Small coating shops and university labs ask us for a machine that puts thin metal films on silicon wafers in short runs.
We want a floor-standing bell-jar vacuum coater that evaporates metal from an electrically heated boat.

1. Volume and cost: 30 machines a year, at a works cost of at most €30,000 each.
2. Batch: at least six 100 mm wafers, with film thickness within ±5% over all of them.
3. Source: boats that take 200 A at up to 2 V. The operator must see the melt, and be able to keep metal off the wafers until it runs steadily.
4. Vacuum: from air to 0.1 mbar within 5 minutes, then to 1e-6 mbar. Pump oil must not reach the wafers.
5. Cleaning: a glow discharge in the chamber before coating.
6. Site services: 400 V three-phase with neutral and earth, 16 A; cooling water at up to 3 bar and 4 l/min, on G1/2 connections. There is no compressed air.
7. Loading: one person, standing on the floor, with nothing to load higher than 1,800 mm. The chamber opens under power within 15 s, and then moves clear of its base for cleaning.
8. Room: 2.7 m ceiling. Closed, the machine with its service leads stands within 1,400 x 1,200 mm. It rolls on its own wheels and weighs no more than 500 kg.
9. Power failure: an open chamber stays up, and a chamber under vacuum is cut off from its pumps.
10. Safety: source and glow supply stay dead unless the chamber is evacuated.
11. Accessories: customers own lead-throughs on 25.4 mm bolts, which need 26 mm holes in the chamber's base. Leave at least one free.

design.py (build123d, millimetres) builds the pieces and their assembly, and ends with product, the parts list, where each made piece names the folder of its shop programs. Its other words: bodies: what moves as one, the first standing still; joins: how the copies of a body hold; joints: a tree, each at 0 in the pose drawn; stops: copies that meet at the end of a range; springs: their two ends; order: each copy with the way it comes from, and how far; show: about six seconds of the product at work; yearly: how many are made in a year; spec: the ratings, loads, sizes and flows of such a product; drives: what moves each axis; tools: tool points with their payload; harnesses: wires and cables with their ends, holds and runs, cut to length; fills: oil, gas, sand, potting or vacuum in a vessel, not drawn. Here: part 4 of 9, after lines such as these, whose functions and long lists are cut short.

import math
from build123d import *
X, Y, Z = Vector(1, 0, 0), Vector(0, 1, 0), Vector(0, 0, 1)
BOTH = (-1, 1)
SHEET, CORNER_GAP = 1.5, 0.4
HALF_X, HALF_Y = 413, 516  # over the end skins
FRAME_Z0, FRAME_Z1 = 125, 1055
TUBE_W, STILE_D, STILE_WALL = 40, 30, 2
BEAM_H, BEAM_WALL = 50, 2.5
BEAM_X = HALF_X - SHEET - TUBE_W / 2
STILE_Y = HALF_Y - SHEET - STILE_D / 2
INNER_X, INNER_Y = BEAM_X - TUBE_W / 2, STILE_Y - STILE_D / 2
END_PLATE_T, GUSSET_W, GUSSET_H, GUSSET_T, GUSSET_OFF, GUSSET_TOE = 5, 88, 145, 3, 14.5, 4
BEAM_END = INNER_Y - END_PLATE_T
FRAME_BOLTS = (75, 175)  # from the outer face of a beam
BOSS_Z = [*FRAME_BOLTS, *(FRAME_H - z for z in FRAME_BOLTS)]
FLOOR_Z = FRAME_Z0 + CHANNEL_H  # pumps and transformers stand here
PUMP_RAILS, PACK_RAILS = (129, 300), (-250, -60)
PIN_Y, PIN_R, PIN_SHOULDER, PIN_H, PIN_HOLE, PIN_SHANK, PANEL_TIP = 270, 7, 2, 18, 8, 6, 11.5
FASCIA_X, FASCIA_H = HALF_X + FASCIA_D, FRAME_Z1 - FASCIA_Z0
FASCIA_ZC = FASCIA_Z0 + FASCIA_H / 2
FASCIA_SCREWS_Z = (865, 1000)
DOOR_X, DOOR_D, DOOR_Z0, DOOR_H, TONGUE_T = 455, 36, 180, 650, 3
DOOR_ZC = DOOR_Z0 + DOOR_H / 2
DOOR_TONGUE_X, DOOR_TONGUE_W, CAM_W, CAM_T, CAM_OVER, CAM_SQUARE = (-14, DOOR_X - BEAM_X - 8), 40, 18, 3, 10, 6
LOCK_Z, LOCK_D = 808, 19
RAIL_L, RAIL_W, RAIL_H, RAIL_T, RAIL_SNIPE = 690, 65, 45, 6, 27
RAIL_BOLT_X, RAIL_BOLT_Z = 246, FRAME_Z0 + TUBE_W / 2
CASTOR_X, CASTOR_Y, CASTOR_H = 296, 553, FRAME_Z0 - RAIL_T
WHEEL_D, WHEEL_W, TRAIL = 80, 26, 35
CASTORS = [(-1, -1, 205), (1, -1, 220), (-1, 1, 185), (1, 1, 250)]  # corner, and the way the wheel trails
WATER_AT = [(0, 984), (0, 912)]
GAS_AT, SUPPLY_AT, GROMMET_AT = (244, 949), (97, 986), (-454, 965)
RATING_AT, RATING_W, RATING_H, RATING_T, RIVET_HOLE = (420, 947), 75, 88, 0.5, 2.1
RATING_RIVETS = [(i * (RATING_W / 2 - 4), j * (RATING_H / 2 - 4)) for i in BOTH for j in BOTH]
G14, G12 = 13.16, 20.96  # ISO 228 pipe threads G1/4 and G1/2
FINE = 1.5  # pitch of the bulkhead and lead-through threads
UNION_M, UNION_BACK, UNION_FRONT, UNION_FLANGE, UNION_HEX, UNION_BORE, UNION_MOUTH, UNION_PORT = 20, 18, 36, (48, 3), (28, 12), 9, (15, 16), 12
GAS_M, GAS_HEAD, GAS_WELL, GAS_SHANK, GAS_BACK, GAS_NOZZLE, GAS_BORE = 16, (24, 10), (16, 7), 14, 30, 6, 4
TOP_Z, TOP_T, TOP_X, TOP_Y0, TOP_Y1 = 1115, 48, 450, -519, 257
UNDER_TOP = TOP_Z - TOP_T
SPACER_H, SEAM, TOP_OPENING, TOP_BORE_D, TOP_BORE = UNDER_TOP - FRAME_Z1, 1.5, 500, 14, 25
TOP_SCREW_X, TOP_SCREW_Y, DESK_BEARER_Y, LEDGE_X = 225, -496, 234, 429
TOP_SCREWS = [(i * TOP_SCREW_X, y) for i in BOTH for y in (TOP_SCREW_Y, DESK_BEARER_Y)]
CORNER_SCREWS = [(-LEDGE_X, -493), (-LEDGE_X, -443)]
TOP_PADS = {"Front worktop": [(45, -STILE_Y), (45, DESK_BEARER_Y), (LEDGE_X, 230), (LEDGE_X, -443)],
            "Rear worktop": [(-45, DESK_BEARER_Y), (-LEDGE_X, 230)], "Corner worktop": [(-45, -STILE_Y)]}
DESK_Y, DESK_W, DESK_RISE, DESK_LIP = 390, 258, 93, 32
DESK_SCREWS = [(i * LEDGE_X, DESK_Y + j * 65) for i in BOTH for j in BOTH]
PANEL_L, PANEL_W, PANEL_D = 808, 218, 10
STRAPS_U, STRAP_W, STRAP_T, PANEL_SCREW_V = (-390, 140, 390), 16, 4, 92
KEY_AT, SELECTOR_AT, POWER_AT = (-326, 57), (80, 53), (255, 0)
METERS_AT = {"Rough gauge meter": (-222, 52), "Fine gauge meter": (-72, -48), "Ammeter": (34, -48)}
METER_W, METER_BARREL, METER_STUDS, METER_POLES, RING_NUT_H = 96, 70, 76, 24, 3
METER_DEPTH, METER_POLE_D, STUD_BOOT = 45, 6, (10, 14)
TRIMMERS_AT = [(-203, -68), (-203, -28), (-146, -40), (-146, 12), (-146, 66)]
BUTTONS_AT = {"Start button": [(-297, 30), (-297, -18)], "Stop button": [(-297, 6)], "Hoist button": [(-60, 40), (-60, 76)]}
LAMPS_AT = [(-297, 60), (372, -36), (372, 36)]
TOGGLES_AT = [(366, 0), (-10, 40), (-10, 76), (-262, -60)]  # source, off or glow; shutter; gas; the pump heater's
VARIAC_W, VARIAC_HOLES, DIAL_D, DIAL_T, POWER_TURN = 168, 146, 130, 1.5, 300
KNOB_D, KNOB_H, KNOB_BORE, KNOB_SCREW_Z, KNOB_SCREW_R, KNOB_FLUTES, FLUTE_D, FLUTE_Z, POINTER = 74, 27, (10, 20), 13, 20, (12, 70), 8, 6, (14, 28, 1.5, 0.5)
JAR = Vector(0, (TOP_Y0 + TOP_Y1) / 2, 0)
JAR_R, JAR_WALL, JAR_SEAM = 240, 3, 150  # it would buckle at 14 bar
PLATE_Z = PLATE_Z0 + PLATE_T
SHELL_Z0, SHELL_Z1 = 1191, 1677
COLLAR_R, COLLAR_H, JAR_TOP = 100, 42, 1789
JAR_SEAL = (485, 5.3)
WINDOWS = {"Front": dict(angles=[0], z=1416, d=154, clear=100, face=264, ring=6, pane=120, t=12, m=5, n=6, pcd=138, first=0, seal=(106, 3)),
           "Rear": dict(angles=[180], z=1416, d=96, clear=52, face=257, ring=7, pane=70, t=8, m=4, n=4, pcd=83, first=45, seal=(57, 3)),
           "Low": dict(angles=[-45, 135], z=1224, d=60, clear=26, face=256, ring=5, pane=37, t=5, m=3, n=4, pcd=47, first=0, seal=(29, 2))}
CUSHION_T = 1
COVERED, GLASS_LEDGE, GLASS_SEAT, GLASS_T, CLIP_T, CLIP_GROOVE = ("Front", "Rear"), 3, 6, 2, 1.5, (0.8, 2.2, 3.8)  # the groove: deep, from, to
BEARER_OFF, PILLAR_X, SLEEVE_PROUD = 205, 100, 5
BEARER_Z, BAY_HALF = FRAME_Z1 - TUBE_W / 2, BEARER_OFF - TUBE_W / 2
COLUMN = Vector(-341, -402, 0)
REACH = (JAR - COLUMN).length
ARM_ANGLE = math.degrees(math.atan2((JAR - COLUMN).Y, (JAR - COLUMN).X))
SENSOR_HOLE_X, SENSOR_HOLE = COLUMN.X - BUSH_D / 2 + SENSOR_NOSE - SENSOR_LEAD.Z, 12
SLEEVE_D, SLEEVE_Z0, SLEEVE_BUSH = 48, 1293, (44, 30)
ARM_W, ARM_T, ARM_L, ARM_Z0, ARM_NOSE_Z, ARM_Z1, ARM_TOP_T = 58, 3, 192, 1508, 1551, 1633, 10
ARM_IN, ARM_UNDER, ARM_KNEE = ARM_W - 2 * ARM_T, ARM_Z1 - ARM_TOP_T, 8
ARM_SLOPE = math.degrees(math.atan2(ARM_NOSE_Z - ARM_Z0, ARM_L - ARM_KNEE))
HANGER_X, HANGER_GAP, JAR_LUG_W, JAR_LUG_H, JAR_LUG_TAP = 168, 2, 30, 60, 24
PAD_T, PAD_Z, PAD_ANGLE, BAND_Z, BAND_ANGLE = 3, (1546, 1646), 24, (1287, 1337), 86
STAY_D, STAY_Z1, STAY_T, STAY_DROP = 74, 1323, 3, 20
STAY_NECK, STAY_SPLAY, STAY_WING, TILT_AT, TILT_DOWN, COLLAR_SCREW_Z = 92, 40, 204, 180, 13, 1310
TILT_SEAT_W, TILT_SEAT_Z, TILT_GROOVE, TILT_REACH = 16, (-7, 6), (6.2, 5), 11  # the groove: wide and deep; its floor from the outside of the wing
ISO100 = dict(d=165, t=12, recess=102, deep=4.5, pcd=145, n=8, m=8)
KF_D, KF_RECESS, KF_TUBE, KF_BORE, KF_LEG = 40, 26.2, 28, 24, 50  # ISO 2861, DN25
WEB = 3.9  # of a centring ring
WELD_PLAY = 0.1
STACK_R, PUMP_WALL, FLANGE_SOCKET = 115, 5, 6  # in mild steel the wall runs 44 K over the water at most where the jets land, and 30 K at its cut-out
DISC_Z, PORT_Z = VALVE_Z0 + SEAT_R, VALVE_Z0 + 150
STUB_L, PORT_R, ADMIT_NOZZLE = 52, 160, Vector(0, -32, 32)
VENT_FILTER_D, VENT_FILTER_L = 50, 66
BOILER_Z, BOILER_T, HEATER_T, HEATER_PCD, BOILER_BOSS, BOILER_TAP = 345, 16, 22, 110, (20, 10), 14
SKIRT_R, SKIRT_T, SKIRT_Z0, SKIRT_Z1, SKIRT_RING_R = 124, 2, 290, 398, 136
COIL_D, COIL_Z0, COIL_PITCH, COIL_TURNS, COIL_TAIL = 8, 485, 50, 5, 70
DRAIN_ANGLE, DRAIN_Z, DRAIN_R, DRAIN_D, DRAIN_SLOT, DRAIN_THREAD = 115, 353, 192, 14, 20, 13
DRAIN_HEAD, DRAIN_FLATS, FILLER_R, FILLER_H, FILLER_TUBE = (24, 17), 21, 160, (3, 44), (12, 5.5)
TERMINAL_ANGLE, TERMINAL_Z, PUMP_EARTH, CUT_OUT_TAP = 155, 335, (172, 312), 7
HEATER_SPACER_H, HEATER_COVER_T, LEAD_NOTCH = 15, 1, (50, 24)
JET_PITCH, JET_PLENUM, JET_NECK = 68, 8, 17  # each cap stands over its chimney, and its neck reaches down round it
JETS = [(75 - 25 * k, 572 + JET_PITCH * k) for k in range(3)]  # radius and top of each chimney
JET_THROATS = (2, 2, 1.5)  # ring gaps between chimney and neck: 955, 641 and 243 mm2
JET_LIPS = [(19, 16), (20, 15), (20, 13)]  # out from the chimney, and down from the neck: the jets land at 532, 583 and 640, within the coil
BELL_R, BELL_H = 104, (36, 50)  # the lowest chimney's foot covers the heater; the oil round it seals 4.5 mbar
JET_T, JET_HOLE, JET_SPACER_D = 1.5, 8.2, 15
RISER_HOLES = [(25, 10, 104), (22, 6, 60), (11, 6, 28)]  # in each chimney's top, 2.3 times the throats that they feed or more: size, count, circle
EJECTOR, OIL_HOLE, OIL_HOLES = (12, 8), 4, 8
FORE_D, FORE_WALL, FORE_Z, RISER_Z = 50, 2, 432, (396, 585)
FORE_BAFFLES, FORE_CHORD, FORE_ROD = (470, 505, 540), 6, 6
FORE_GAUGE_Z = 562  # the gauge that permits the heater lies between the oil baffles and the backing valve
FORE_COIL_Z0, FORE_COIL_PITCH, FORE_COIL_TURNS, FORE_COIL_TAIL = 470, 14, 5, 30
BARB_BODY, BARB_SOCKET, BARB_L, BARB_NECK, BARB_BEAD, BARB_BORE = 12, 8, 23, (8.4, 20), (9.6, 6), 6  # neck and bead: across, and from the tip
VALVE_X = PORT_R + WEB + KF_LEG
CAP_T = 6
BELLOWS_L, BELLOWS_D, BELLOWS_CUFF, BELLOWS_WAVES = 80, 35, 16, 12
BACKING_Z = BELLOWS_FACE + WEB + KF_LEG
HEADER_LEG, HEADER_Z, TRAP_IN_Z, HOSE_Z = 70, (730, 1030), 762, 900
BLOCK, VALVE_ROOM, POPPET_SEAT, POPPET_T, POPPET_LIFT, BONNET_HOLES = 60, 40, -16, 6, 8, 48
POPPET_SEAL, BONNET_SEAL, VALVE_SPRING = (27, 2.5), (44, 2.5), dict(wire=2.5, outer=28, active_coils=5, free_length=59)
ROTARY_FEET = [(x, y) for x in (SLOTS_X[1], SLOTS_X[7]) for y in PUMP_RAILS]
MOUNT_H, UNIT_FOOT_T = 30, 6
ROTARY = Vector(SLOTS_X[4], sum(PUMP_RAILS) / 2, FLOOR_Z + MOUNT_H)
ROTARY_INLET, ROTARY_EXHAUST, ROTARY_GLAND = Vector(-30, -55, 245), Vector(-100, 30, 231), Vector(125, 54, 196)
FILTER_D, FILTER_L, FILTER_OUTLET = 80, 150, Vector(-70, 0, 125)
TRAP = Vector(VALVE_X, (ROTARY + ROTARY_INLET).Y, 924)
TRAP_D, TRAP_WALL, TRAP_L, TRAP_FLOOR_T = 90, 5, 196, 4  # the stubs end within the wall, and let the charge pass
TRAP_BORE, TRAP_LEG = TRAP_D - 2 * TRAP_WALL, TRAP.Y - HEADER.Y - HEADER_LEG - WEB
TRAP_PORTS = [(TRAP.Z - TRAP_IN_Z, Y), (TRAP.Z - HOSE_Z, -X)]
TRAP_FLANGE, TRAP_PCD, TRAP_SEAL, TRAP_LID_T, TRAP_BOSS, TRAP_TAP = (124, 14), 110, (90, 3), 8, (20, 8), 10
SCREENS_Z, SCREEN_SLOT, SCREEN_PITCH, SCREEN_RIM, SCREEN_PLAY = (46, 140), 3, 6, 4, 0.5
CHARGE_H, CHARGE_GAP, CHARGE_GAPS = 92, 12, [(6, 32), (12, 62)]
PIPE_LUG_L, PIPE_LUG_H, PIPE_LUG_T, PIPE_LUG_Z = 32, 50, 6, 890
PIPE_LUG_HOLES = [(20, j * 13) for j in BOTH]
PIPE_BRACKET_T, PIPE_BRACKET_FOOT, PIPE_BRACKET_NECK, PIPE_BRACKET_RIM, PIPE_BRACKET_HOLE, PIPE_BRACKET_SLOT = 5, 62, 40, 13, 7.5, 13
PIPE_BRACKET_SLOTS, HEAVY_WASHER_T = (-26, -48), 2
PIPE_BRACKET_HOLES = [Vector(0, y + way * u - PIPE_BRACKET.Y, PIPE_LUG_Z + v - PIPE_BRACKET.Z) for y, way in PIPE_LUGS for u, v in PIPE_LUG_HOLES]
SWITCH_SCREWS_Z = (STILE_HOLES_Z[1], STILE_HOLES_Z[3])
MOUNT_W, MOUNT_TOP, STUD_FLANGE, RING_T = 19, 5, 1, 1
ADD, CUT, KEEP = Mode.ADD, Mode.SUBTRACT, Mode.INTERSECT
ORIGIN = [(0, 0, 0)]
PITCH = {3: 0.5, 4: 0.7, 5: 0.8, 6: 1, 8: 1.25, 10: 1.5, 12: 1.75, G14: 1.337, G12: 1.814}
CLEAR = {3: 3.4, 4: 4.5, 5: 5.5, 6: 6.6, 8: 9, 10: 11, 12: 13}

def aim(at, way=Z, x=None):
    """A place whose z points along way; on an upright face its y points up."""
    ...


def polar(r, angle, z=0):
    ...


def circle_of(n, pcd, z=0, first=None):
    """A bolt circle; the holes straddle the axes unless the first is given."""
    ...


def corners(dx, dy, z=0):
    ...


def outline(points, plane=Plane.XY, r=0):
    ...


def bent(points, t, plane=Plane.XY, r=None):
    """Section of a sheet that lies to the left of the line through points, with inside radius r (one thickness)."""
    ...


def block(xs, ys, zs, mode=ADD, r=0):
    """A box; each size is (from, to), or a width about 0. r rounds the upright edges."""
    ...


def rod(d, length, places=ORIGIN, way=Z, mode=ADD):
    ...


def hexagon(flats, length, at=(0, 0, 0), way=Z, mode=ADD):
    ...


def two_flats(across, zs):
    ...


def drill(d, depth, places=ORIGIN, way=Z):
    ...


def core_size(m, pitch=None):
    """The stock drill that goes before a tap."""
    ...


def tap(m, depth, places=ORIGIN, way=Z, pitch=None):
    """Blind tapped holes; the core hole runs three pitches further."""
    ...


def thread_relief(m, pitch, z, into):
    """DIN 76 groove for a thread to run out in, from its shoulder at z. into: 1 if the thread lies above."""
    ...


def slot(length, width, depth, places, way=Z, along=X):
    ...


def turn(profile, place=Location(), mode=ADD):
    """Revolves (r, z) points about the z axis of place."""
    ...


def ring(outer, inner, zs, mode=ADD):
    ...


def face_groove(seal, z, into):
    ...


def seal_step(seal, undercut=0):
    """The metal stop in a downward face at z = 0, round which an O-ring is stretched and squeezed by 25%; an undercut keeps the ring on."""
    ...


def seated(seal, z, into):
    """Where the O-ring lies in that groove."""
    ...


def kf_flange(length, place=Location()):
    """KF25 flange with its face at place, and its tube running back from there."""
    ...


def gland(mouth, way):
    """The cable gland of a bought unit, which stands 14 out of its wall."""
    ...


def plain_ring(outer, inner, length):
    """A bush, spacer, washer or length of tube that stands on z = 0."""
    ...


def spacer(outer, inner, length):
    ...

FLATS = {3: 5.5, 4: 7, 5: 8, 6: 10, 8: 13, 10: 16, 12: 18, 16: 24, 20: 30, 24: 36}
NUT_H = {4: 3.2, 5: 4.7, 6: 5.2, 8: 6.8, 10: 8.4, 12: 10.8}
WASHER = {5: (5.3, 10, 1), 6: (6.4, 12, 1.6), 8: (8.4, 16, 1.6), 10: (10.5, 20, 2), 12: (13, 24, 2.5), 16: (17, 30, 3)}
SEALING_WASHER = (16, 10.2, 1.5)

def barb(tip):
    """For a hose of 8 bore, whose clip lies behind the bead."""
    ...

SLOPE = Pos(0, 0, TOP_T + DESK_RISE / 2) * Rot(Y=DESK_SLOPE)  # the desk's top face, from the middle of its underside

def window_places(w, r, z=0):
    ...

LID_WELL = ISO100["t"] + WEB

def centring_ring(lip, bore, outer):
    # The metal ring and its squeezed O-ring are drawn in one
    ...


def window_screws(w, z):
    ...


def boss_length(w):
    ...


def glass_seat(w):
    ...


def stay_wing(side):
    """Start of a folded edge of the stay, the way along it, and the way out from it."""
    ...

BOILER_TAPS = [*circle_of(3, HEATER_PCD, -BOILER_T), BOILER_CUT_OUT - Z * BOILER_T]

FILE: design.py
def make_boiler_plate():
    with BuildPart() as part:
        rod(2 * (STACK_R - PUMP_WALL) - 0.1, BOILER_T, way=-Z)
        rod(2 * (BELL_R - JET_T) - 0.8, 1.5)  # centres the jet stack
        rod(*BOILER_BOSS)
        tap(8, BOILER_TAP, [Z * BOILER_BOSS[1]], -Z)
        tap(6, 10, BOILER_TAPS)
    return part.part


def make_pump_heater():
    with BuildPart() as part:
        rod(190, HEATER_T, way=-Z)
        drill(CLEAR[6], HEATER_T, circle_of(3, HEATER_PCD), -Z)
        rod(10, 10, [polar(75, TERMINAL_ANGLE + s * 10, -HEATER_T) for s in BOTH], -Z)
    return part.part


def make_skirt_ring():
    return plain_ring(2 * SKIRT_RING_R, 2 * STACK_R + 0.2, 3)


def make_heater_skirt():
    with BuildPart() as part:
        ring(2 * SKIRT_R, 2 * (SKIRT_R - SKIRT_T), (0, SKIRT_Z1 - SKIRT_Z0))
        slot(2 * (DRAIN_Z - SKIRT_Z0) + DRAIN_SLOT, DRAIN_SLOT, SKIRT_R + 1, ORIGIN, polar(1, DRAIN_ANGLE), Z)
        drill(4, SKIRT_R + 1, [(0, 0, TERMINAL_Z - SKIRT_Z0)], polar(1, TERMINAL_ANGLE))
    return part.part


def make_pump_earth_stud():
    with BuildPart() as part:
        rod(8, STUD_FLANGE)
        rod(4, 10)
    return part.part


def make_heater_cover():
    """Shuts the skirt: keeps fingers off the heater's tags, and its heat off the cables below."""
    r, (wide, deep) = SKIRT_R - SKIRT_T - 2, LEAD_NOTCH
    with BuildPart() as part:
        rod(2 * r, HEATER_COVER_T, way=-Z)
        drill(CLEAR[6], HEATER_COVER_T, circle_of(3, HEATER_PCD), -Z)
        with BuildSketch(), PolarLocations(r, 1, TERMINAL_ANGLE):
            RectangleRounded(2 * deep, wide, 8)
        extrude(amount=-HEATER_COVER_T, mode=CUT)
        slot(2 * deep, 11, HEATER_COVER_T, [-Y * r], -Z, Y)  # for the boiler's cut-out
    return part.part


def make_heater_spacer():
    """Clamps the heater on its stud, so that the cover comes off alone."""
    with BuildPart() as part:
        hexagon(FLATS[6], HEATER_SPACER_H)
        drill(6, HEATER_SPACER_H)
    return part.part


def make_boiler_cut_out():
    """Its stem is screwed into the boiler plate, and its switch hangs in the cool air under the cover."""
    with BuildPart() as part:
        rod(6, 8, way=-Z)
        rod(8, 44)
        hexagon(FLATS[8], 6, Z * 44)
        rod(22, 20, [Z * 50])
    return part.part


def make_heater_terminal():
    with BuildPart() as part:
        block(34, 34, (0, 16), r=2)
        drill(CLEAR[4], 16)
        drill(6, 6, corners(20, 18, 16), -Z)
    return part.part


def plug_head(r):
    """(r, z) from a pipe of that radius to the seat of a plug's washer at z = 0."""
    d, length = DRAIN_HEAD
    return [(r, -length - 3), (d / 2, -length), (d / 2, 0)]


def plug_flats():
    """A second spanner holds these while the plug is tightened."""
    two_flats(DRAIN_FLATS, (-DRAIN_HEAD[1] - 3, 0))


def make_drain_pipe():
    length, r, bore = DRAIN_R - STACK_R + PUMP_WALL + 1, (DRAIN_D - WELD_PLAY) / 2, core_size(10) / 2
    with BuildPart() as part:
        turn([(bore, -length), (r, -length), *plug_head(r), (bore, 0)])
        drill(10, DRAIN_THREAD, way=-Z)
        plug_flats()
        drill(FILLER_TUBE[0], DRAIN_D, [(0, FILLER_H[0], FILLER_R - DRAIN_R)], Y)
    return part.part


def make_filler_pipe():
    """Stands on the drain pipe; the pump's oil is poured in and dipped here. Even unheld, the plug's 20 N m stress it to only 63 MPa, and the drain pipe to 88."""
    length, r, bore = FILLER_H[1] - FILLER_H[0], (FILLER_TUBE[0] - WELD_PLAY) / 2, FILLER_TUBE[1] / 2
    with BuildPart() as part:
        turn([(bore, -length), (r, -length), *plug_head(r), (bore, 0)])
        tap(10, DRAIN_THREAD, way=-Z)
        plug_flats()
    return part.part


def make_drain_washer():
    return plain_ring(*SEALING_WASHER)


COIL_R, FORE_COIL_R = (r + COIL_D / 2 + 0.05 for r in (STACK_R, FORE_D / 2))
COILS = {"Cooling coil": (COIL_R, COIL_PITCH, COIL_TURNS, COIL_TAIL), "Foreline coil": (FORE_COIL_R, FORE_COIL_PITCH, FORE_COIL_TURNS, FORE_COIL_TAIL)}


def water_coil(r, pitch, turns, tail):
    """Starts and ends on the +x side, with straight tails for the hose barbs."""
    ease = (Vector(0, 2 * math.pi * r, pitch).normalized() + Y) * 2  # where the tails level off
    rise, start = (pitch - 2 * ease.Z / turns) / 8, Vector(r, -tail)
    points = [polar(r, 45 * k, ease.Z + rise * k) for k in range(8 * turns + 1)]
    with BuildPart() as part:
        with BuildLine() as path:
            last = Line(start, points[0] - ease)
            for p in points:
                last = TangentArc(last @ 1, p, tangent=last % 1)
            last = TangentArc(last @ 1, last @ 1 + (last % 1 + Y) * 2, tangent=last % 1)
            Line(last @ 1, last @ 1 + (last % 1) * (tail - ease.Y))
        with BuildSketch(Plane(origin=start, x_dir=X, z_dir=Y)):
            Circle(COIL_D / 2)
            Circle(COIL_D / 2 - 1, mode=CUT)
        sweep(path=path.line)
    return part.part


def make_cooling_coil():
    return water_coil(*COILS["Cooling coil"])


def make_foreline_coil():
    # Condenses the ejector's vapour in the riser
    return water_coil(*COILS["Foreline coil"])


def make_hose_barb():
    """Brazed over the end of a water tube, which lies at z = 0."""
    with BuildPart() as part:
        ring(BARB_BODY, BARB_BORE, (-BARB_SOCKET, BARB_L - BARB_NECK[1]))
        barb(BARB_L)
        drill(COIL_D + WELD_PLAY, BARB_SOCKET, way=-Z)
    return part.part


def make_cut_out_pad():
    with BuildPart() as part:
        rod(20, 12)
        tap(4, CUT_OUT_TAP, [(0, 0, 12)], -Z)
    return part.part


def make_thermal_cut_out():
    with BuildPart() as part:
        rod(4, 6, way=-Z)
        hexagon(17, 4)
        rod(16, 16)
    return part.part


FORE_PIPE, FORE_X = 38, (STACK_R - PUMP_WALL - 2, VALVE_X - 12)


def make_foreline_pipe():
    return plain_ring(FORE_PIPE, FORE_PIPE - 3, FORE_X[1] - FORE_X[0])


def make_foreline_riser():
    with BuildPart() as part:
        ring(FORE_D, FORE_D - 2 * FORE_WALL, (0, RISER_Z[1] - RISER_Z[0]))
        drill(FORE_PIPE, FORE_D, [(0, 0, FORE_Z - RISER_Z[0])], -X)
        drill(KF_TUBE, FORE_D, [(0, 0, FORE_GAUGE_Z - RISER_Z[0])], X)
    return part.part


def make_foreline_baffle():
    """Three of these turn the gas from side to side, and the oil that it carries runs back."""
    with BuildPart() as part:
        ring(FORE_D - 2 * FORE_WALL - 1, FORE_ROD + WELD_PLAY, (0, SHEET))
        block((FORE_CHORD, FORE_D), FORE_D, (0, SHEET), CUT)
    return part.part


def make_foreline_rod():
    with BuildPart() as part:
        rod(FORE_ROD, FORE_BAFFLES[-1] - RISER_Z[0] + CAP_T / 2)
    return part.part


def tube_cap():
    rod(FORE_D, CAP_T / 2)
    rod(FORE_D - 2 * FORE_WALL - 0.1, CAP_T / 2, way=-Z)


def make_blind_cap():
    with BuildPart() as part:
        tube_cap()
    return part.part


def make_riser_cap():
    with BuildPart() as part:
        tube_cap()
        drill(KF_TUBE, CAP_T, [(0, 0, -CAP_T / 2)])
    return part.part


def jet_section(k):
    """Chimney k, whose top the tie rod centres. The first stands on its bell. The foot of each other is the cap of the one below:
    its neck leaves a throat all round that chimney, and its skirt lets the vapour spread downward as a closed curtain. The last is only a cap."""
    hole = JET_HOLE / 2
    if k == 0:
        r, top, bell = JETS[0][0] - JET_T, JETS[0][1] - BOILER_Z - JET_T, BELL_R - JET_T
        return bent([(hole, top), (r, top), (r, BELL_H[1]), (bell, BELL_H[0]), (bell, 0)], JET_T, Plane.XZ, 3)
    below, (out, drop) = JETS[k - 1][0], JET_LIPS[k - 1]
    neck = below + JET_THROATS[k - 1]
    cap = [(neck, 0), (neck, -JET_NECK), (below + out, -JET_NECK - drop)]
    if k == len(JETS):
        return bent([(hole, 0), *cap], JET_T, Plane.XZ, 3)
    r, top = JETS[k][0] - JET_T, JET_PITCH - JET_PLENUM - JET_T
    return bent([(hole, top), (r, top), (r, 0), *cap], JET_T, Plane.XZ, 3)


def vapour_holes(k, top):
    d, n, pcd = RISER_HOLES[k]
    drill(d, JET_T, circle_of(n, pcd, top), -Z)


def make_lower_chimney():
    with BuildPart() as part:
        revolve(jet_section(0), Axis.Z)
        vapour_holes(0, JETS[0][1] - BOILER_Z)
        drill(EJECTOR[0] + WELD_PLAY, JETS[0][0] + 1, [(0, 0, FORE_Z - BOILER_Z)], X)
        for p in circle_of(OIL_HOLES, 2):
            drill(OIL_HOLE, BELL_R + 1, [Z * OIL_HOLE], p)  # the oil runs back through these, 11 under its level
    return part.part


def make_ejector_nozzle():
    """Blows into the mouth of the foreline."""
    return plain_ring(*EJECTOR, BELL_R - JETS[0][0] + 3)


def make_middle_chimney():
    with BuildPart() as part:
        revolve(jet_section(1), Axis.Z)
        vapour_holes(1, JET_PITCH - JET_PLENUM)
    return part.part


def make_upper_chimney():
    with BuildPart() as part:
        revolve(jet_section(2), Axis.Z)
        vapour_holes(2, JET_PITCH - JET_PLENUM)
    return part.part


def make_jet_cap():
    with BuildPart() as part:
        revolve(jet_section(3), Axis.Z)
    return part.part


def make_tier_spacer():
    return spacer(JET_SPACER_D, JET_HOLE, JET_PITCH - JET_T)


def make_cap_spacer():
    return spacer(JET_SPACER_D, JET_HOLE, JET_PLENUM)


# ================================================================ Roughing and backing line
ANGLE_STUB_L = KF_LEG - BLOCK / 2 + 4


def make_angle_valve_body():
    """The seat's port is at -z, the side port at +x."""
    half = BLOCK / 2
    with BuildPart() as part:
        block(BLOCK, BLOCK, BLOCK, r=3)
        drill(VALVE_ROOM, half - POPPET_SEAT, [(0, 0, half)], -Z)
        for way in (X, -Z):
            drill(KF_BORE, half, way=way)
            drill(KF_TUBE, 4, [way * half], -way)
        face_groove(BONNET_SEAL, half, -1)
        tap(4, 10, corners(BONNET_HOLES, BONNET_HOLES, half), -Z)
    return part.part


def make_angle_valve_stub():
    with BuildPart() as part:
        kf_flange(ANGLE_STUB_L)
    return part.part


PLUNGER_Z, PLUNGER_D, PLUNGER_L, PLUNGER_TAIL, PLUNGER_CONE, SOLENOID_L = 22, 30, 82, (20, 17), 12, 120
POPPET_SCREW, POPPET_UNDERCUT = 10, 0.3


def make_poppet():
    stem, step = PLUNGER_Z - POPPET_SEAT, seal_step(POPPET_SEAL, POPPET_UNDERCUT)
    with BuildPart() as part:
        turn([(0, 0), *step, (18, step[1][1]), (18, POPPET_T), (11, POPPET_T), (11, POPPET_T + 3), (5, POPPET_T + 3), (5, stem), (3, stem),
              (3, stem + POPPET_SCREW - 0.7), (2.3, stem + POPPET_SCREW), (0, stem + POPPET_SCREW)])
        thread_relief(6, PITCH[6], stem, 1)
    return part.part


def make_valve_spring():
    outer = VALVE_SPRING["outer"]
    return plain_ring(outer, outer - 2 * VALVE_SPRING["wire"], BLOCK / 2 - POPPET_SEAT - POPPET_T)


def plunger_profile(play=0, lift=0):
    r, tail, shoulder, tip = PLUNGER_D / 2 + play, PLUNGER_TAIL[0] / 2 + play, PLUNGER_TAIL[1] - 10 * play, PLUNGER_L + lift
    return [(0, 0), (tail, 0), (tail, shoulder), (r, shoulder), (r, tip - PLUNGER_CONE), (r - PLUNGER_CONE, tip), (0, tip)]


def make_valve_solenoid():
    """120 W in 590 mm2 of copper make 5500 ampere-turns, and 0.88 T in the coned gap when warm: 215 N at the full stroke, against 147.
    After 0.2 s its own driver falls back to 8 W, which holds the shut gap."""
    with BuildPart() as part:
        block(BLOCK, BLOCK, (0, 8), r=3)
        rod(BLOCK - 0.5, SOLENOID_L)
        turn(plunger_profile(0.05, POPPET_LIFT), Pos(0, 0, PLUNGER_Z - BLOCK / 2), CUT)
        drill(CLEAR[4], 8, corners(BONNET_HOLES, BONNET_HOLES))
    return part.part


def make_valve_plunger():
    with BuildPart() as part:
        turn(plunger_profile())
        drill(6, 12)
    return part.part


HEADER_PORTS = [(PORT_Z, -Y), (BACKING_Z, -Y), (TRAP_IN_Z, Y)]


def make_header():
    with BuildPart() as part:
        ring(FORE_D, FORE_D - 2 * FORE_WALL, (0, HEADER_Z[1] - HEADER_Z[0]))
        for z, way in HEADER_PORTS:
            drill(KF_TUBE, FORE_D, [(0, 0, z - HEADER_Z[0])], way)
    return part.part


def make_foreline_bellows():
    """Gives 3 sideways and 6 along, for the 0.8 by which a refitted pump may stand off and the 0.3 that it grows."""
    pitch = (BELLOWS_L - 2 * BELLOWS_CUFF) / BELLOWS_WAVES
    with BuildPart() as part:
        kf_flange(BELLOWS_L / 2, Rot(X=180))
        kf_flange(BELLOWS_L / 2, Pos(0, 0, BELLOWS_L))
        for z in (BELLOWS_CUFF + pitch * (k + 0.25) for k in range(BELLOWS_WAVES)):
            ring(BELLOWS_D, KF_BORE, (z, z + pitch / 2))
    return part.part


def make_pipe_lug():
    with BuildPart() as part:
        block((0, PIPE_LUG_L), PIPE_LUG_H, PIPE_LUG_T)
        drill(5, PIPE_LUG_T, [(u, v, -PIPE_LUG_T / 2) for u, v in PIPE_LUG_HOLES])
    return part.part


def make_pipe_bracket_washer():
    return plain_ring(15, 5.3, HEAVY_WASHER_T)


def make_pipe_bracket():
    """Carries both line valves, header and trap, and the pull of the bellows: 210 N. Origin under the bearer, on the face that meets the lugs."""
    t, rim, neck = PIPE_BRACKET_T, PIPE_BRACKET_RIM, PIPE_BRACKET_NECK
    ys, zs = [p.Y for p in PIPE_BRACKET_HOLES], [p.Z for p in PIPE_BRACKET_HOLES]
    y0, y1, z0, z1 = min(ys) - rim, max(ys) + rim, min(zs) - rim, max(zs) + rim
    with BuildPart() as part:
        extrude(bent([(t, -neck), (t, 0), (-PIPE_BRACKET_FOOT, 0)], t, Plane.XZ), TUBE_W / 2, both=True)
        extrude(outline([(y0, z0), (y1, z0), (y1, z1), (TUBE_W / 2, -neck), (-TUBE_W / 2, -neck), (y0, z1)], Plane.YZ), t, dir=X)
        drill(PIPE_BRACKET_HOLE, t, PIPE_BRACKET_HOLES, X)
        slot(PIPE_BRACKET_SLOT, CLEAR[5], t, [X * x for x in PIPE_BRACKET_SLOTS], -Z)
    return part.part


def make_trap_body():
    with BuildPart() as part:
        ring(TRAP_D, TRAP_BORE, (0, TRAP_L))
        for z, way in TRAP_PORTS:
            drill(KF_TUBE, TRAP_D, [(0, 0, z)], way)
    return part.part


def make_trap_floor():
    with BuildPart() as part:
        rod(TRAP_BORE - WELD_PLAY, TRAP_FLOOR_T)
    return part.part


def make_trap_flange():
    d, t = TRAP_FLANGE
    with BuildPart() as part:
        ring(d, TRAP_BORE, (-t, 0))
        drill(TRAP_D + 2 * WELD_PLAY, FLANGE_SOCKET, [(0, 0, -t)])
        face_groove(TRAP_SEAL, 0, -1)
        drill(6, t, circle_of(4, TRAP_PCD), -Z)
    return part.part


def make_trap_lid():
    """The screens and the charge stand on it, on a threaded rod."""
    with BuildPart() as part:
        rod(TRAP_FLANGE[0], TRAP_LID_T)
        chamfer(part.edges().group_by(Axis.Z)[-1], 1)
        rod(*TRAP_BOSS, way=-Z)
        tap(6, TRAP_TAP, [-Z * TRAP_BOSS[1]])
        drill(CLEAR[6], TRAP_LID_T, circle_of(4, TRAP_PCD))
    return part.part


def make_trap_screen():
    """Slotted for beads of 5 and more, at both sides of a rib."""
    r, rib = TRAP_BORE / 2 - SCREEN_PLAY, FLATS[6] / 2 + 1
    with BuildPart() as part:
        ring(2 * r, CLEAR[6], (0, SHEET))
        for y in (SCREEN_PITCH * (k + 0.5) for k in range(int((r - SCREEN_RIM) / SCREEN_PITCH))):
            end = math.floor(math.sqrt((r - SCREEN_RIM) ** 2 - y ** 2))
            slot(end - rib, SCREEN_SLOT, SHEET, corners(end + rib, 2 * y))
    return part.part


def make_trap_charge():
    with BuildPart() as part:
        ring(TRAP_BORE - 0.1, CHARGE_GAP, (0, CHARGE_H))
        drill(CHARGE_GAP, CHARGE_H, [p for n, pcd in CHARGE_GAPS for p in circle_of(n, pcd)])
    return part.part


def make_kf_seal():
    return centring_ring(KF_RECESS - 0.2, KF_BORE, 38)


KF_EAR, KF_EAR_T = 30, 8


def make_kf_clamp_half():
    """Half of a two-screw clamp round the z axis; one ear is clear, the other tapped."""
    flank = math.tan(math.radians(15))
    with BuildPart() as part:
        rod(52, 16, [(0, 0, -8)])
        block(2 * KF_EAR + 10, 2 * KF_EAR_T, 12)
        turn([(0, -8), (15.5, -8), (15.5, -4.95 - 4.5 * flank), (22.2, -4.95 + 2.2 * flank), (22.2, 4.95 - 2.2 * flank), (15.5, 4.95 + 4.5 * flank), (15.5, 8), (0, 8)], mode=CUT)
        block(80, (-30, 1), 20, CUT)
        drill(CLEAR[5], KF_EAR_T, [(KF_EAR, 0, 0)], Y)
        drill(5, KF_EAR_T, [(-KF_EAR, 0, 0)], Y)
    return part.part


def kf_unit(d, length):
    """A gauge head or small valve on a KF25 neck; its flange faces -z."""
    kf_flange(22, Rot(X=180))
    turn([(0, 20), (d / 2, 20), (d / 2, length - 2), (d / 2 - 2, length), (0, length)])


def make_rough_gauge():
    with BuildPart() as part:
        kf_unit(34, 75)
    return part.part


def make_fine_gauge():
    with BuildPart() as part:
        kf_unit(58, 105)
    return part.part


def make_admit_valve():
    with BuildPart() as part:
        kf_unit(36, 80)
        rod(GAS_NOZZLE, -ADMIT_NOZZLE.Y, [ADMIT_NOZZLE], Y)
    return part.part


def make_vent_filter():
    """Pushed on the air valve's nozzle, it keeps the cabinet's dust off the wafers. It takes 0.09 bar of the 68 l/min that the valve passes: the jar is vented in 2.5 minutes."""
    r, bore = VENT_FILTER_D / 2, GAS_NOZZLE / 2
    with BuildPart() as part:
        turn([(bore, -11), (7, -11), (7, 2), (r, 10), (r, VENT_FILTER_L - 4), (r - 4, VENT_FILTER_L), (0, VENT_FILTER_L), (0, 2), (bore, 2)])
    return part.part


def make_mist_filter():
    with BuildPart() as part:
        kf_unit(FILTER_D, FILTER_L)
        ring(FILTER_D + 8, FILTER_D - 1, (96, 106))
        rod(19, -FILTER_OUTLET.X, [FILTER_OUTLET], X)
    return part.part


HOSE_START = Vector(TRAP.X - TRAP_LEG - WEB, TRAP.Y, HOSE_Z)


def make_backing_hose():
    """From the trap to the rear, and down to the rotary pump."""
    end, cuff = ROTARY + ROTARY_INLET + Z * WEB - HOSE_START, 18
    with BuildPart() as part:
        with BuildLine() as path:
            FilletPolyline(-X * cuff, X * end.X, end + Z * cuff, radius=90)
        with BuildSketch(Plane.YZ.offset(-cuff)):
            Circle(15.5)
            Circle(KF_BORE / 2, mode=CUT)
        sweep(path=path.line)
        kf_flange(cuff, aim((0, 0, 0), X))
        kf_flange(cuff, aim(end, -Z))
    return part.part


def make_rotary_pump():
    """Two-stage vane pump: oil box at the rear, motor at the front."""
    feet = [(x - ROTARY.X, y - ROTARY.Y) for x, y in ROTARY_FEET]
    with BuildPart() as part:
        block((-215, -20), 140, (20, 205))
        fillet(part.edges(), 14)
        block((-200, -60), 146, (60, 66))
        block((-200, -60), 146, (100, 106))
        block((-200, -60), 146, (140, 146))
        block((-55, 30), 150, (0, 220), r=8)
        block(340, 120, (0, 22))
        for x in {x for x, y in feet}:
            block((x - 20, x + 20), 205, (0, UNIT_FOOT_T), r=5)
        turn([(0, 30), (55, 30), (55, 50), (68, 55), (68, 190), (72, 190), (72, 228), (58, 240), (0, 240)], aim((0, 0, 112), X))
        block((85, 165), 80, (150, 215), r=8)  # terminal box
        gland(ROTARY_GLAND, Y)
        rod(34, 4, [(-215, 0, 110)], -X)  # sight glass
        rod(28, 14, [(-160, 0, 205)])  # filler
        kf_flange(26, Pos(ROTARY_EXHAUST))
        kf_flange(26, Pos(ROTARY_INLET))
        drill(CLEAR[10], UNIT_FOOT_T, feet)
    return part.part


def make_rubber_mount():
    with BuildPart() as part:
        rod(40, MOUNT_H)
        drill(10, 12, [(0, 0, 0), (0, 0, MOUNT_H - 12)])
    return part.part


# ================================================================ Parts list: what each piece is, and where its copies stand
PIECES, AT = {}, {}
STEEL, SHEET_STEEL, SS, ALU, BRONZE, COPPER = "mild steel S235", "steel DC01", "stainless steel 304L", "aluminium 6061-T6", "bronze CuSn12", "copper OFHC"
GREY, LIGHT, WHITE, BLACK = "#8b8d85 paint", "#b4b4ae paint", "#cfcbcd paint", "#1f2023 paint"
POLISHED, SATIN, ZINC, PLASTIC = "chrome", "stainless steel", "zinc steel", "black plastic"
PUMP_PAINT = "#8d8a80 paint"  # heat-resisting, on the air side only


def made(name, material, finish, places, **more):
    PIECES[name] = {"folder": name.lower().replace(" ", "_").replace("-", "_"), "material": material, "finish": finish, **more}
    AT[name] = places if isinstance(places, list) else [places]


def bought(name, what, material, finish, grams, places, **more):
    PIECES[name] = {"bought": what, "material": material, "finish": finish, "grams": grams, **more}
    AT[name] = places if isinstance(places, list) else [places]


def stock(name, what, places, **more):
    PIECES[name] = {"bought": what, **more}
    AT[name] = places if isinstance(places, list) else [places]


def a2(name, what, places):
    """A stainless fastener."""
    stock(name, what, places, material="stainless steel 304", finish=SATIN)


def o_ring(name, seal, places, rubber="FKM"):
    stock(name, f"ORING {seal[0]}x{seal[1]}", places, material=f"rubber {rubber}")


def threads(d, length, places=ORIGIN, way=Z, male=False, pitch=None):
    pitch = pitch or PITCH[d]
    return [{"male": male, "d": d, "pitch": pitch, "from": list(Vector(p)), "to": list(Vector(p) + way * length)} for p in places]


def each(frames, *places):
    """The given places in each of the frames."""
    return [f * p for f in frames for p in places]


def row(frame, points, way=Z):
    return [frame * aim(p, way) for p in points]


def up(z):
    return Pos(0, 0, z)


def down(z):
    return aim((0, 0, z), -Z)


WORLD = Location()

# ---- Frame and castors
ENDS = [Rot(Z=180), WORLD]
BASE_CORNERS = [Pos(i * BEAM_X, 0, FRAME_Z0) * e * Pos(0, BEAM_END) for i in BOTH for e in ENDS]
TOP_CORNERS = [Pos(i * BEAM_X, 0, FRAME_Z1) * Rot(Y=180) * e * Pos(0, BEAM_END) for i in BOTH for e in ENDS]
made("Base beam", STEEL, BLACK, each(ENDS[::-1], Pos(-BEAM_X, 0, FRAME_Z0 + BEAM_H / 2)))
made("Top beam", STEEL, BLACK, [Pos(i * BEAM_X, 0, FRAME_Z1 - BEAM_H / 2) for i in BOTH])
made("Beam end plate", STEEL, BLACK, BASE_CORNERS + TOP_CORNERS)
made("Gusset", STEEL, BLACK, each(AT["Beam end plate"], *[Pos(i * GUSSET_OFF, 0, BEAM_H) for i in BOTH]))
made("Slotted channel", STEEL, "#3a3c40 paint", [Pos(0, y, FLOOR_Z) for y in (COLUMN.Y, *PACK_RAILS, *PUMP_RAILS)])
made("Panel pin", "stainless steel 304", SATIN, each(AT["Base beam"], *[Pos(0, j * PIN_Y, BEAM_H / 2) for j in BOTH]))
made("Plate bearer", STEEL, BLACK, [Pos(JAR) * e * Pos(0, BEARER_OFF, BEARER_Z) for e in ENDS])
made("Bearer sleeve", STEEL, BLACK, each(AT["Plate bearer"], *[Pos(i * PILLAR_X, 0, -TUBE_W / 2 - SLEEVE_PROUD) for i in BOTH]))
made("Worktop bearer", STEEL, BLACK, Pos(0, DESK_BEARER_Y, BEARER_Z))
made("Hoist plate", STEEL, BLACK, Pos(COLUMN) * up(FRAME_Z1))
bought("Lead sleeve", "nylon tube 12 x 9 x 60", "PA6", PLASTIC, 3, Pos(SENSOR_HOLE_X, COLUMN.Y, FRAME_Z1 - BEAM_H))
made("End stile", STEEL, GREY, each(ENDS, *[Pos(i * BEAM_X, STILE_Y, FRAME_Z0) for i in BOTH]))
made("Stile boss", STEEL, GREY, each(AT["End stile"], *[aim((0, -STILE_D / 2, z), Y) for z in BOSS_Z]))
made("Stile sleeve", STEEL, GREY, each(AT["End stile"], *[aim((-TUBE_W / 2, 0, z - FRAME_Z0), X) for z in FASCIA_SCREWS_Z]))
made("End sill", STEEL, GREY, each(ENDS, Pos(0, STILE_Y, RAIL_BOLT_Z)))
made("Sill sleeve", STEEL, GREY, each(AT["End sill"], *[aim((i * RAIL_BOLT_X, -STILE_D / 2, 0), Y) for i in BOTH]))
made("End head", STEEL, GREY, each(ENDS, Pos(0, STILE_Y, BEARER_Z)))
made("End skin", SHEET_STEEL, "#74766f paint", each(ENDS, Pos(0, HALF_Y, FRAME_Z0)))
stock("Frame screw", "ISO4762 M8x25", each(AT["Beam end plate"], *[aim((0, 0, z), -Y) for z in FRAME_BOLTS]))
made("Castor rail", STEEL, GREY, each(ENDS, Pos(0, HALF_Y, CASTOR_H)))
stock("Rail washer", "ISO7089 M10", each(ENDS, *[aim((i * RAIL_BOLT_X, HALF_Y + RAIL_T, RAIL_BOLT_Z), Y) for i in BOTH]))
stock("Rail bolt", "ISO4017 M10x50", each(AT["Rail washer"], up(WASHER[10][2])))
stock("Rail nut", "ISO4032 M10", each(ENDS, *[aim((i * RAIL_BOLT_X, INNER_Y, RAIL_BOLT_Z), -Y) for i in BOTH]))
CASTOR = "swivel castor 80 x 26, 200 kg, M12 stem"
bought("Castor stem", CASTOR, "steel", ZINC, 220, [Pos(i * CASTOR_X, j * CASTOR_Y, CASTOR_H) * Rot(Z=a) for i, j, a in CASTORS], threads=threads(12, 21, male=True))
bought("Castor fork", CASTOR, "steel", ZINC, 380, AT["Castor stem"])
bought("Castor wheel", CASTOR, "PA6", PLASTIC, 160, each(AT["Castor stem"], aim((TRAIL, 0, WHEEL_D / 2 - CASTOR_H), Y)))
stock("Castor nut", "ISO4032 M12", each(AT["Castor stem"], up(RAIL_T)))

# ---- Fascias and front panel
made("Service panel", SHEET_STEEL, GREY, aim((-FASCIA_X, 0, FASCIA_ZC), X))
made("Front fascia", SHEET_STEEL, GREY, aim((FASCIA_X, 0, FASCIA_ZC), -X))
FASCIA_HOLES = [(i, j * STILE_Y, z) for i in BOTH for j in BOTH for z in FASCIA_SCREWS_Z]
LEDGE_HOLES = sorted(CORNER_SCREWS + DESK_SCREWS)
stock("Fascia nut", "CLINCH M6", [aim((i * (HALF_X + SHEET), y, z), i * X) for i, y, z in FASCIA_HOLES])
stock("Fascia screw", "ISO4017 M6x50", [aim((i * INNER_X, y, z), -i * X) for i, y, z in FASCIA_HOLES])
stock("Ledge nut", "CLINCH M5", [Pos(x, y) * down(FRAME_Z1 - SHEET) for x, y in LEDGE_HOLES])


def outside(y, z):
    return aim((-FASCIA_X, y, z), -X)

made("Rating plate", "aluminium 5052-H32", "aluminium", outside(*RATING_AT))
stock("Rating rivet", "RIVET 2x2", row(outside(*RATING_AT) * up(RATING_T), RATING_RIVETS))
made("Water union", "brass C360", "brass", [outside(*p) for p in WATER_AT],
     threads=threads(G12, 17, [(0, 0, UNION_FRONT)], -Z, male=True) + threads(UNION_M, UNION_BACK - FINE, [(0, 0, -UNION_BACK)], male=True, pitch=FINE)
     + threads(G14, UNION_PORT, [(0, 0, -UNION_BACK)]))
bought("Conduit gland", "gland for flexible steel conduit 20, M20 x 1.5", "brass", "blackened steel", 45, outside(*SUPPLY_AT), threads=threads(20, 13, way=-Z, male=True, pitch=1.5))
stock("Bulkhead nut", "ISO4035 M20x1.5", each(AT["Water union"] + AT["Conduit gland"], down(-SHEET)))
bought("Hose tail", "hose tail G1/4 x 8", "brass", "brass", 25, AT["Water union"][0] * down(-18), threads=threads(G14, 9, way=-Z, male=True))
bought("Flow switch", "water flow switch 24 V, 1.5 l/min, G1/4", "brass", "brass", 180, AT["Water union"][1] * down(-18), threads=threads(G14, 9, way=-Z, male=True))
made("Gas inlet", "stainless steel 303", SATIN, outside(*GAS_AT), threads=threads(GAS_M, GAS_SHANK - 2.5, [(0, 0, -GAS_SHANK)], male=True, pitch=FINE))
stock("Gas inlet washer", "ISO7089 M16", outside(*GAS_AT) * down(-SHEET))
stock("Gas inlet nut", "ISO4035 M16x1.5", each(AT["Gas inlet washer"], up(WASHER[16][2])))
bought("Grommet", "blind grommet for a 54 hole", "rubber", "black rubber", 15, outside(*GROMMET_AT))
LOCK = aim((DOOR_X, 0, LOCK_Z), X)
made("Front panel", SHEET_STEEL, LIGHT, aim((DOOR_X, 0, DOOR_ZC), -X))
made("Panel tongue", STEEL, LIGHT, [Pos(BEAM_X, j * PIN_Y, DOOR_Z0 - TONGUE_T) for j in BOTH])
CAM_LOCK = "quarter-turn cam lock 19 x 42, keyed"
bought("Lock body", CAM_LOCK, "zinc", POLISHED, 50, LOCK, threads=threads(LOCK_D, 42, way=-Z, male=True, pitch=1))
bought("Lock barrel", CAM_LOCK, "brass", POLISHED, 35, LOCK, threads=threads(4, 10, [(0, 0, HALF_X - DOOR_X - 2.8)]))
bought("Lock nut", "thin nut M19 x 1", "steel", ZINC, 5, LOCK * down(-SHEET), threads=threads(LOCK_D, RING_NUT_H, pitch=1))
made("Lock cam", STEEL, ZINC, LOCK * up(HALF_X - DOOR_X - CAM_T))
stock("Cam screw", "ISO7045 M4x8", LOCK * down(HALF_X - DOOR_X - CAM_T))
stock("Panel buffer", f"FOOT 12x{DOOR_X - DOOR_D - HALF_X}", [aim((HALF_X, j * STILE_Y, LOCK_Z), -X) for j in BOTH])
bought("Door switch", "door interlock switch 24 V 3 A, plunger", "PA6", PLASTIC, 70, Pos(BEAM_X, -INNER_Y, sum(SWITCH_SCREWS_Z) / 2))
stock("Door switch screw", "ISO7045 M5x12", [aim((BEAM_X, 2 - INNER_Y, z), Y) for z in SWITCH_SCREWS_Z])

# ---- Worktop and desk
for section in TOP_PADS:
    made(section, "plywood", WHITE, up(UNDER_TOP))  # faced with laminate
stock("Worktop pad", f"FOOT 16x{SPACER_H}", [Pos(x, y, UNDER_TOP) for pads in TOP_PADS.values() for x, y in pads], finish="grey plastic")
made("Worktop post", STEEL, GREY, row(up(FRAME_Z1), TOP_SCREWS))
made("Top spacer", ALU, "aluminium", row(up(FRAME_Z1), LEDGE_HOLES))
stock("Worktop screw", "ISO4762 M5x40", [Pos(x, y, TOP_Z - TOP_BORE) for x, y in TOP_SCREWS + CORNER_SCREWS], finish="blackened steel")
DESK = Pos(0, DESK_Y, UNDER_TOP)
PANEL = DESK * SLOPE * up(-PANEL_D)
FACE = PANEL * up(SHEET)
KNOB = FACE * Pos(*POWER_AT, DIAL_T + 1)
made("Desk", SHEET_STEEL, GREY, DESK)
made("Desk strap", STEEL, GREY, [PANEL * Pos(u, 0) for u in STRAPS_U])
stock("Desk screw", "ISO4762 M5x20", [Pos(x, y, UNDER_TOP + SHEET) for x, y in DESK_SCREWS])
made("Control panel", SHEET_STEEL, LIGHT, PANEL)
stock("Panel screw", "ISO7045 M4x8", row(FACE, [(u, j * PANEL_SCREW_V) for u in STRAPS_U for j in BOTH]))
VARIAC = "variable transformer 230 V 10 A, enclosed, with a zero contact"
bought("Variable transformer", VARIAC, "steel", "dark grey paint", 8200, PANEL * Pos(POWER_AT), threads=threads(5, 8, corners(VARIAC_HOLES, VARIAC_HOLES), -Z))
bought("Variable transformer spindle", VARIAC, "steel", ZINC, 50, PANEL * Pos(POWER_AT))
stock("Variable transformer screw", "ISO7045 M5x12", row(FACE * Pos(POWER_AT), corners(VARIAC_HOLES, VARIAC_HOLES)), finish="blackened steel")
made("Power dial", "aluminium 5052-H32", "#55585a paint", FACE * Pos(POWER_AT))
made("Power knob", "acetal (POM)", PLASTIC, KNOB)
stock("Knob screw", "ISO4026 M5x16", KNOB * aim((-KNOB_SCREW_R, 0, KNOB_SCREW_Z), -X))
SELECTOR, KEY_SWITCH = "rotary selector switch 24 V, four positions", "key switch 24 V, 22 mm"
bought("Selector switch", SELECTOR, "PA6", PLASTIC, 160, FACE * Pos(SELECTOR_AT))
bought("Selector handle", SELECTOR, "PA6", PLASTIC, 40, FACE * Pos(SELECTOR_AT))
bought("Key switch", KEY_SWITCH, "PA6", POLISHED, 50, FACE * Pos(KEY_AT))
bought("Switch key", KEY_SWITCH, "brass", "brass", 20, FACE * Pos(KEY_AT))
for meter, what in zip(METERS_AT, ("1 mA, thermal gauge", "1 mA, cold-cathode gauge", "10 A, source primary")):
    bought(meter, f"panel meter 96 x 96, {what}", "ABS", "#d8d8d2 plastic" if meter == "Ammeter" else "#3b3d3c plastic", 200, FACE * Pos(METERS_AT[meter]),
           threads=threads(4, 10, corners(METER_STUDS, METER_STUDS), -Z, male=True))
stock("Meter nut", "ISO4032 M4", [place for p in METERS_AT.values() for place in row(PANEL * Pos(p), corners(METER_STUDS, METER_STUDS), -Z)])
bought("Stud boot", "insulating boot for a stud terminal, 600 V", "silicone", "black rubber", 1, row(AT["Ammeter"][0], [(0, j * METER_POLES / 2, -METER_DEPTH) for j in BOTH], -Z))
bought("Gauge control", "potentiometer 10k with collet knob", "ABS", PLASTIC, 25, row(FACE, TRIMMERS_AT))
for button, colour in zip(BUTTONS_AT, ("#2f9a6a", "#c0281e", "black")):
    bought(button, f"push button 24 V 2 A, 12 mm, {button.split()[0].lower()}", "ABS", f"{colour} plastic", 10, row(FACE, BUTTONS_AT[button]))
bought("Lamp", "indicator lamp 24 V 0.5 W", "PC", "#d9702a plastic", 6, row(FACE, LAMPS_AT))
bought("Toggle", "toggle switch 24 V 3 A, on-off-on", "PA6", POLISHED, 15, row(FACE, TOGGLES_AT))
RING_NUTS = {"Switch nut": (22, ["Selector switch", "Key switch"]), "Control nut": (16, ["Gauge control", "Toggle"]), "Button nut": (12, [*BUTTONS_AT, "Lamp"])}
for nut, (d, units) in RING_NUTS.items():
    bought(nut, f"thin nut M{d} x 1", "steel", ZINC, round(d * d / 75), each([place for unit in units for place in AT[unit]], down(-SHEET)), threads=threads(d, RING_NUT_H, pitch=1))
    for unit in units:
        PIECES[unit]["threads"] = threads(d, 10, way=-Z, male=True, pitch=1)

# ---- Bell jar
AXIS = Pos(JAR)
PLATE = AXIS * up(PLATE_Z)
RAM = Pos(COLUMN)
ARM = RAM * Rot(Z=ARM_ANGLE)
made("Jar flange", SS, SATIN, PLATE)
made("Jar shell", SS, POLISHED, AXIS * up(SHELL_Z0))
made("Jar head", SS, POLISHED, AXIS * up(SHELL_Z1))
made("Top collar", SS, SATIN, AXIS * up(JAR_TOP))
bought("Lid seal", "ISO100 centring ring with FKM O-ring", "stainless steel 304", SATIN, 60, AXIS * up(JAR_TOP - LID_WELL))
made("Top lid", SS, SATIN, AXIS * up(JAR_TOP - ISO100["t"]))
a2("Lid screw", "ISO10642 M8x30", row(AXIS, circle_of(ISO100["n"], ISO100["pcd"], JAR_TOP)))
o_ring("Jar seal", JAR_SEAL, PLATE * seated(JAR_SEAL, 0, 1))
for kind, w in WINDOWS.items():
    faces, seat = each([AXIS], *window_places(w, w["face"])), -w["t"] - CUSHION_T
    made(f"{kind} window boss", SS, SATIN, faces)
    o_ring(f"{kind} window seal", w["seal"], each(faces, seated(w["seal"], seat, -1)))
    bought(f"{kind} window pane", f"borosilicate sight glass {w['pane']} x {w['t']}", "glass", "clear", round(0.00175 * w["pane"] ** 2 * w["t"]), each(faces, up(seat)))
    made(f"{kind} window cushion", "PTFE", "white plastic", each(faces, up(-CUSHION_T)))
    made(f"{kind} window ring", SS, SATIN, faces)
    a2(f"{kind} window screw", f"ISO10642 M{w['m']}x{16 if w['m'] > 3 else 12}", each(faces, *map(Pos, window_screws(w, w["ring"]))))
for kind in COVERED:
    w, (boss,) = WINDOWS[kind], AT[f"{kind} window boss"]
    mouth, d = boss * up(-boss_length(w)), glass_seat(w)
    bought(f"{kind} cover glass", f"borosilicate disc {d - 1} x {GLASS_T}", "glass", "clear", round(0.00175 * d * d * GLASS_T), mouth * up(GLASS_SEAT - GLASS_T))
    bought(f"{kind} glass clip", f"retaining clip for a {d} bore", "stainless spring steel 301", SATIN, round(d / 9), mouth * up(CLIP_GROOVE[2] - CLIP_T), flexible=True)
made("Lifting pad", SS, POLISHED, AXIS * up(PAD_Z[0]) * Rot(Z=ARM_ANGLE + 180))
made("Stay band", SS, POLISHED, AXIS * up(BAND_Z[0]) * Rot(Z=ARM_ANGLE + 180))
made("Tilt seat", SS, SATIN, ARM * Pos(STAY_NECK, STAY_D / 2, STAY_Z1 - TILT_DOWN) * Rot(Z=STAY_SPLAY) * Pos(TILT_AT, -TILT_REACH))
made("Lifting lug", SS, SATIN, ARM * up(ARM_UNDER - HANGER_GAP))
made("Hanger ball", "bronze CuAl10", "bronze", ARM * Pos(HANGER_X, 0, ARM_Z1))
a2("Lug screw", "ISO10642 M10x30", AT["Hanger ball"])
ON_JAR = list(AT)[list(AT).index("Jar flange"):]

# ---- Arm and stay
made("Arm sleeve", STEEL, GREY, ARM * up(SLEEVE_Z0))
bought("Sleeve bush", "wrapped bush 40 x 44 x 30", "bronze", "bronze", 60, ARM * up(SLEEVE_Z0))
made("Arm wrap", STEEL, GREY, ARM * up(ARM_Z0))
made("Arm top", STEEL, GREY, ARM * up(ARM_UNDER))
made("Arm floor", STEEL, GREY, ARM * Pos(ARM_KNEE, 0, ARM_Z0) * Rot(Y=-ARM_SLOPE))
made("Stay collar", STEEL, GREY, ARM * up(SLEEVE_Z0))
made("Stay", STEEL, GREY, ARM * up(STAY_Z1), threads=[t for p, along, out in map(stay_wing, BOTH) for t in threads(6, STAY_T, [p + along * TILT_AT - Z * TILT_DOWN], -out)])
stock("Collar screw", "ISO4026 M8x12", [ARM * up(COLLAR_SCREW_Z) * aim(p, p) for p in circle_of(3, SLEEVE_D + 24)], finish="blackened steel")
a2("Tilt nut", "ISO4032 M6", [ARM * aim(p + along * TILT_AT + Z * (STAY_Z1 - TILT_DOWN), out) for p, along, out in map(stay_wing, BOTH)])


def tilt_gap():
    """From the outer face of a wing to where the edge of its screw's tip meets the band."""
    p, along, out = stay_wing(1)
    to_axis = X * REACH - p - along * TILT_AT
    return -to_axis.dot(out) - math.sqrt((JAR_R + PAD_T) ** 2 - (to_axis.dot(along) - 2.4) ** 2)


a2("Tilt screw", "ISO4017 M6x20", [nut * up(20 - reach) for nut, reach in zip(AT["Tilt nut"], (tilt_gap(), TILT_REACH))])
PEG = AT["Tilt nut"][0] * up(NUT_H[6] + 0.9)
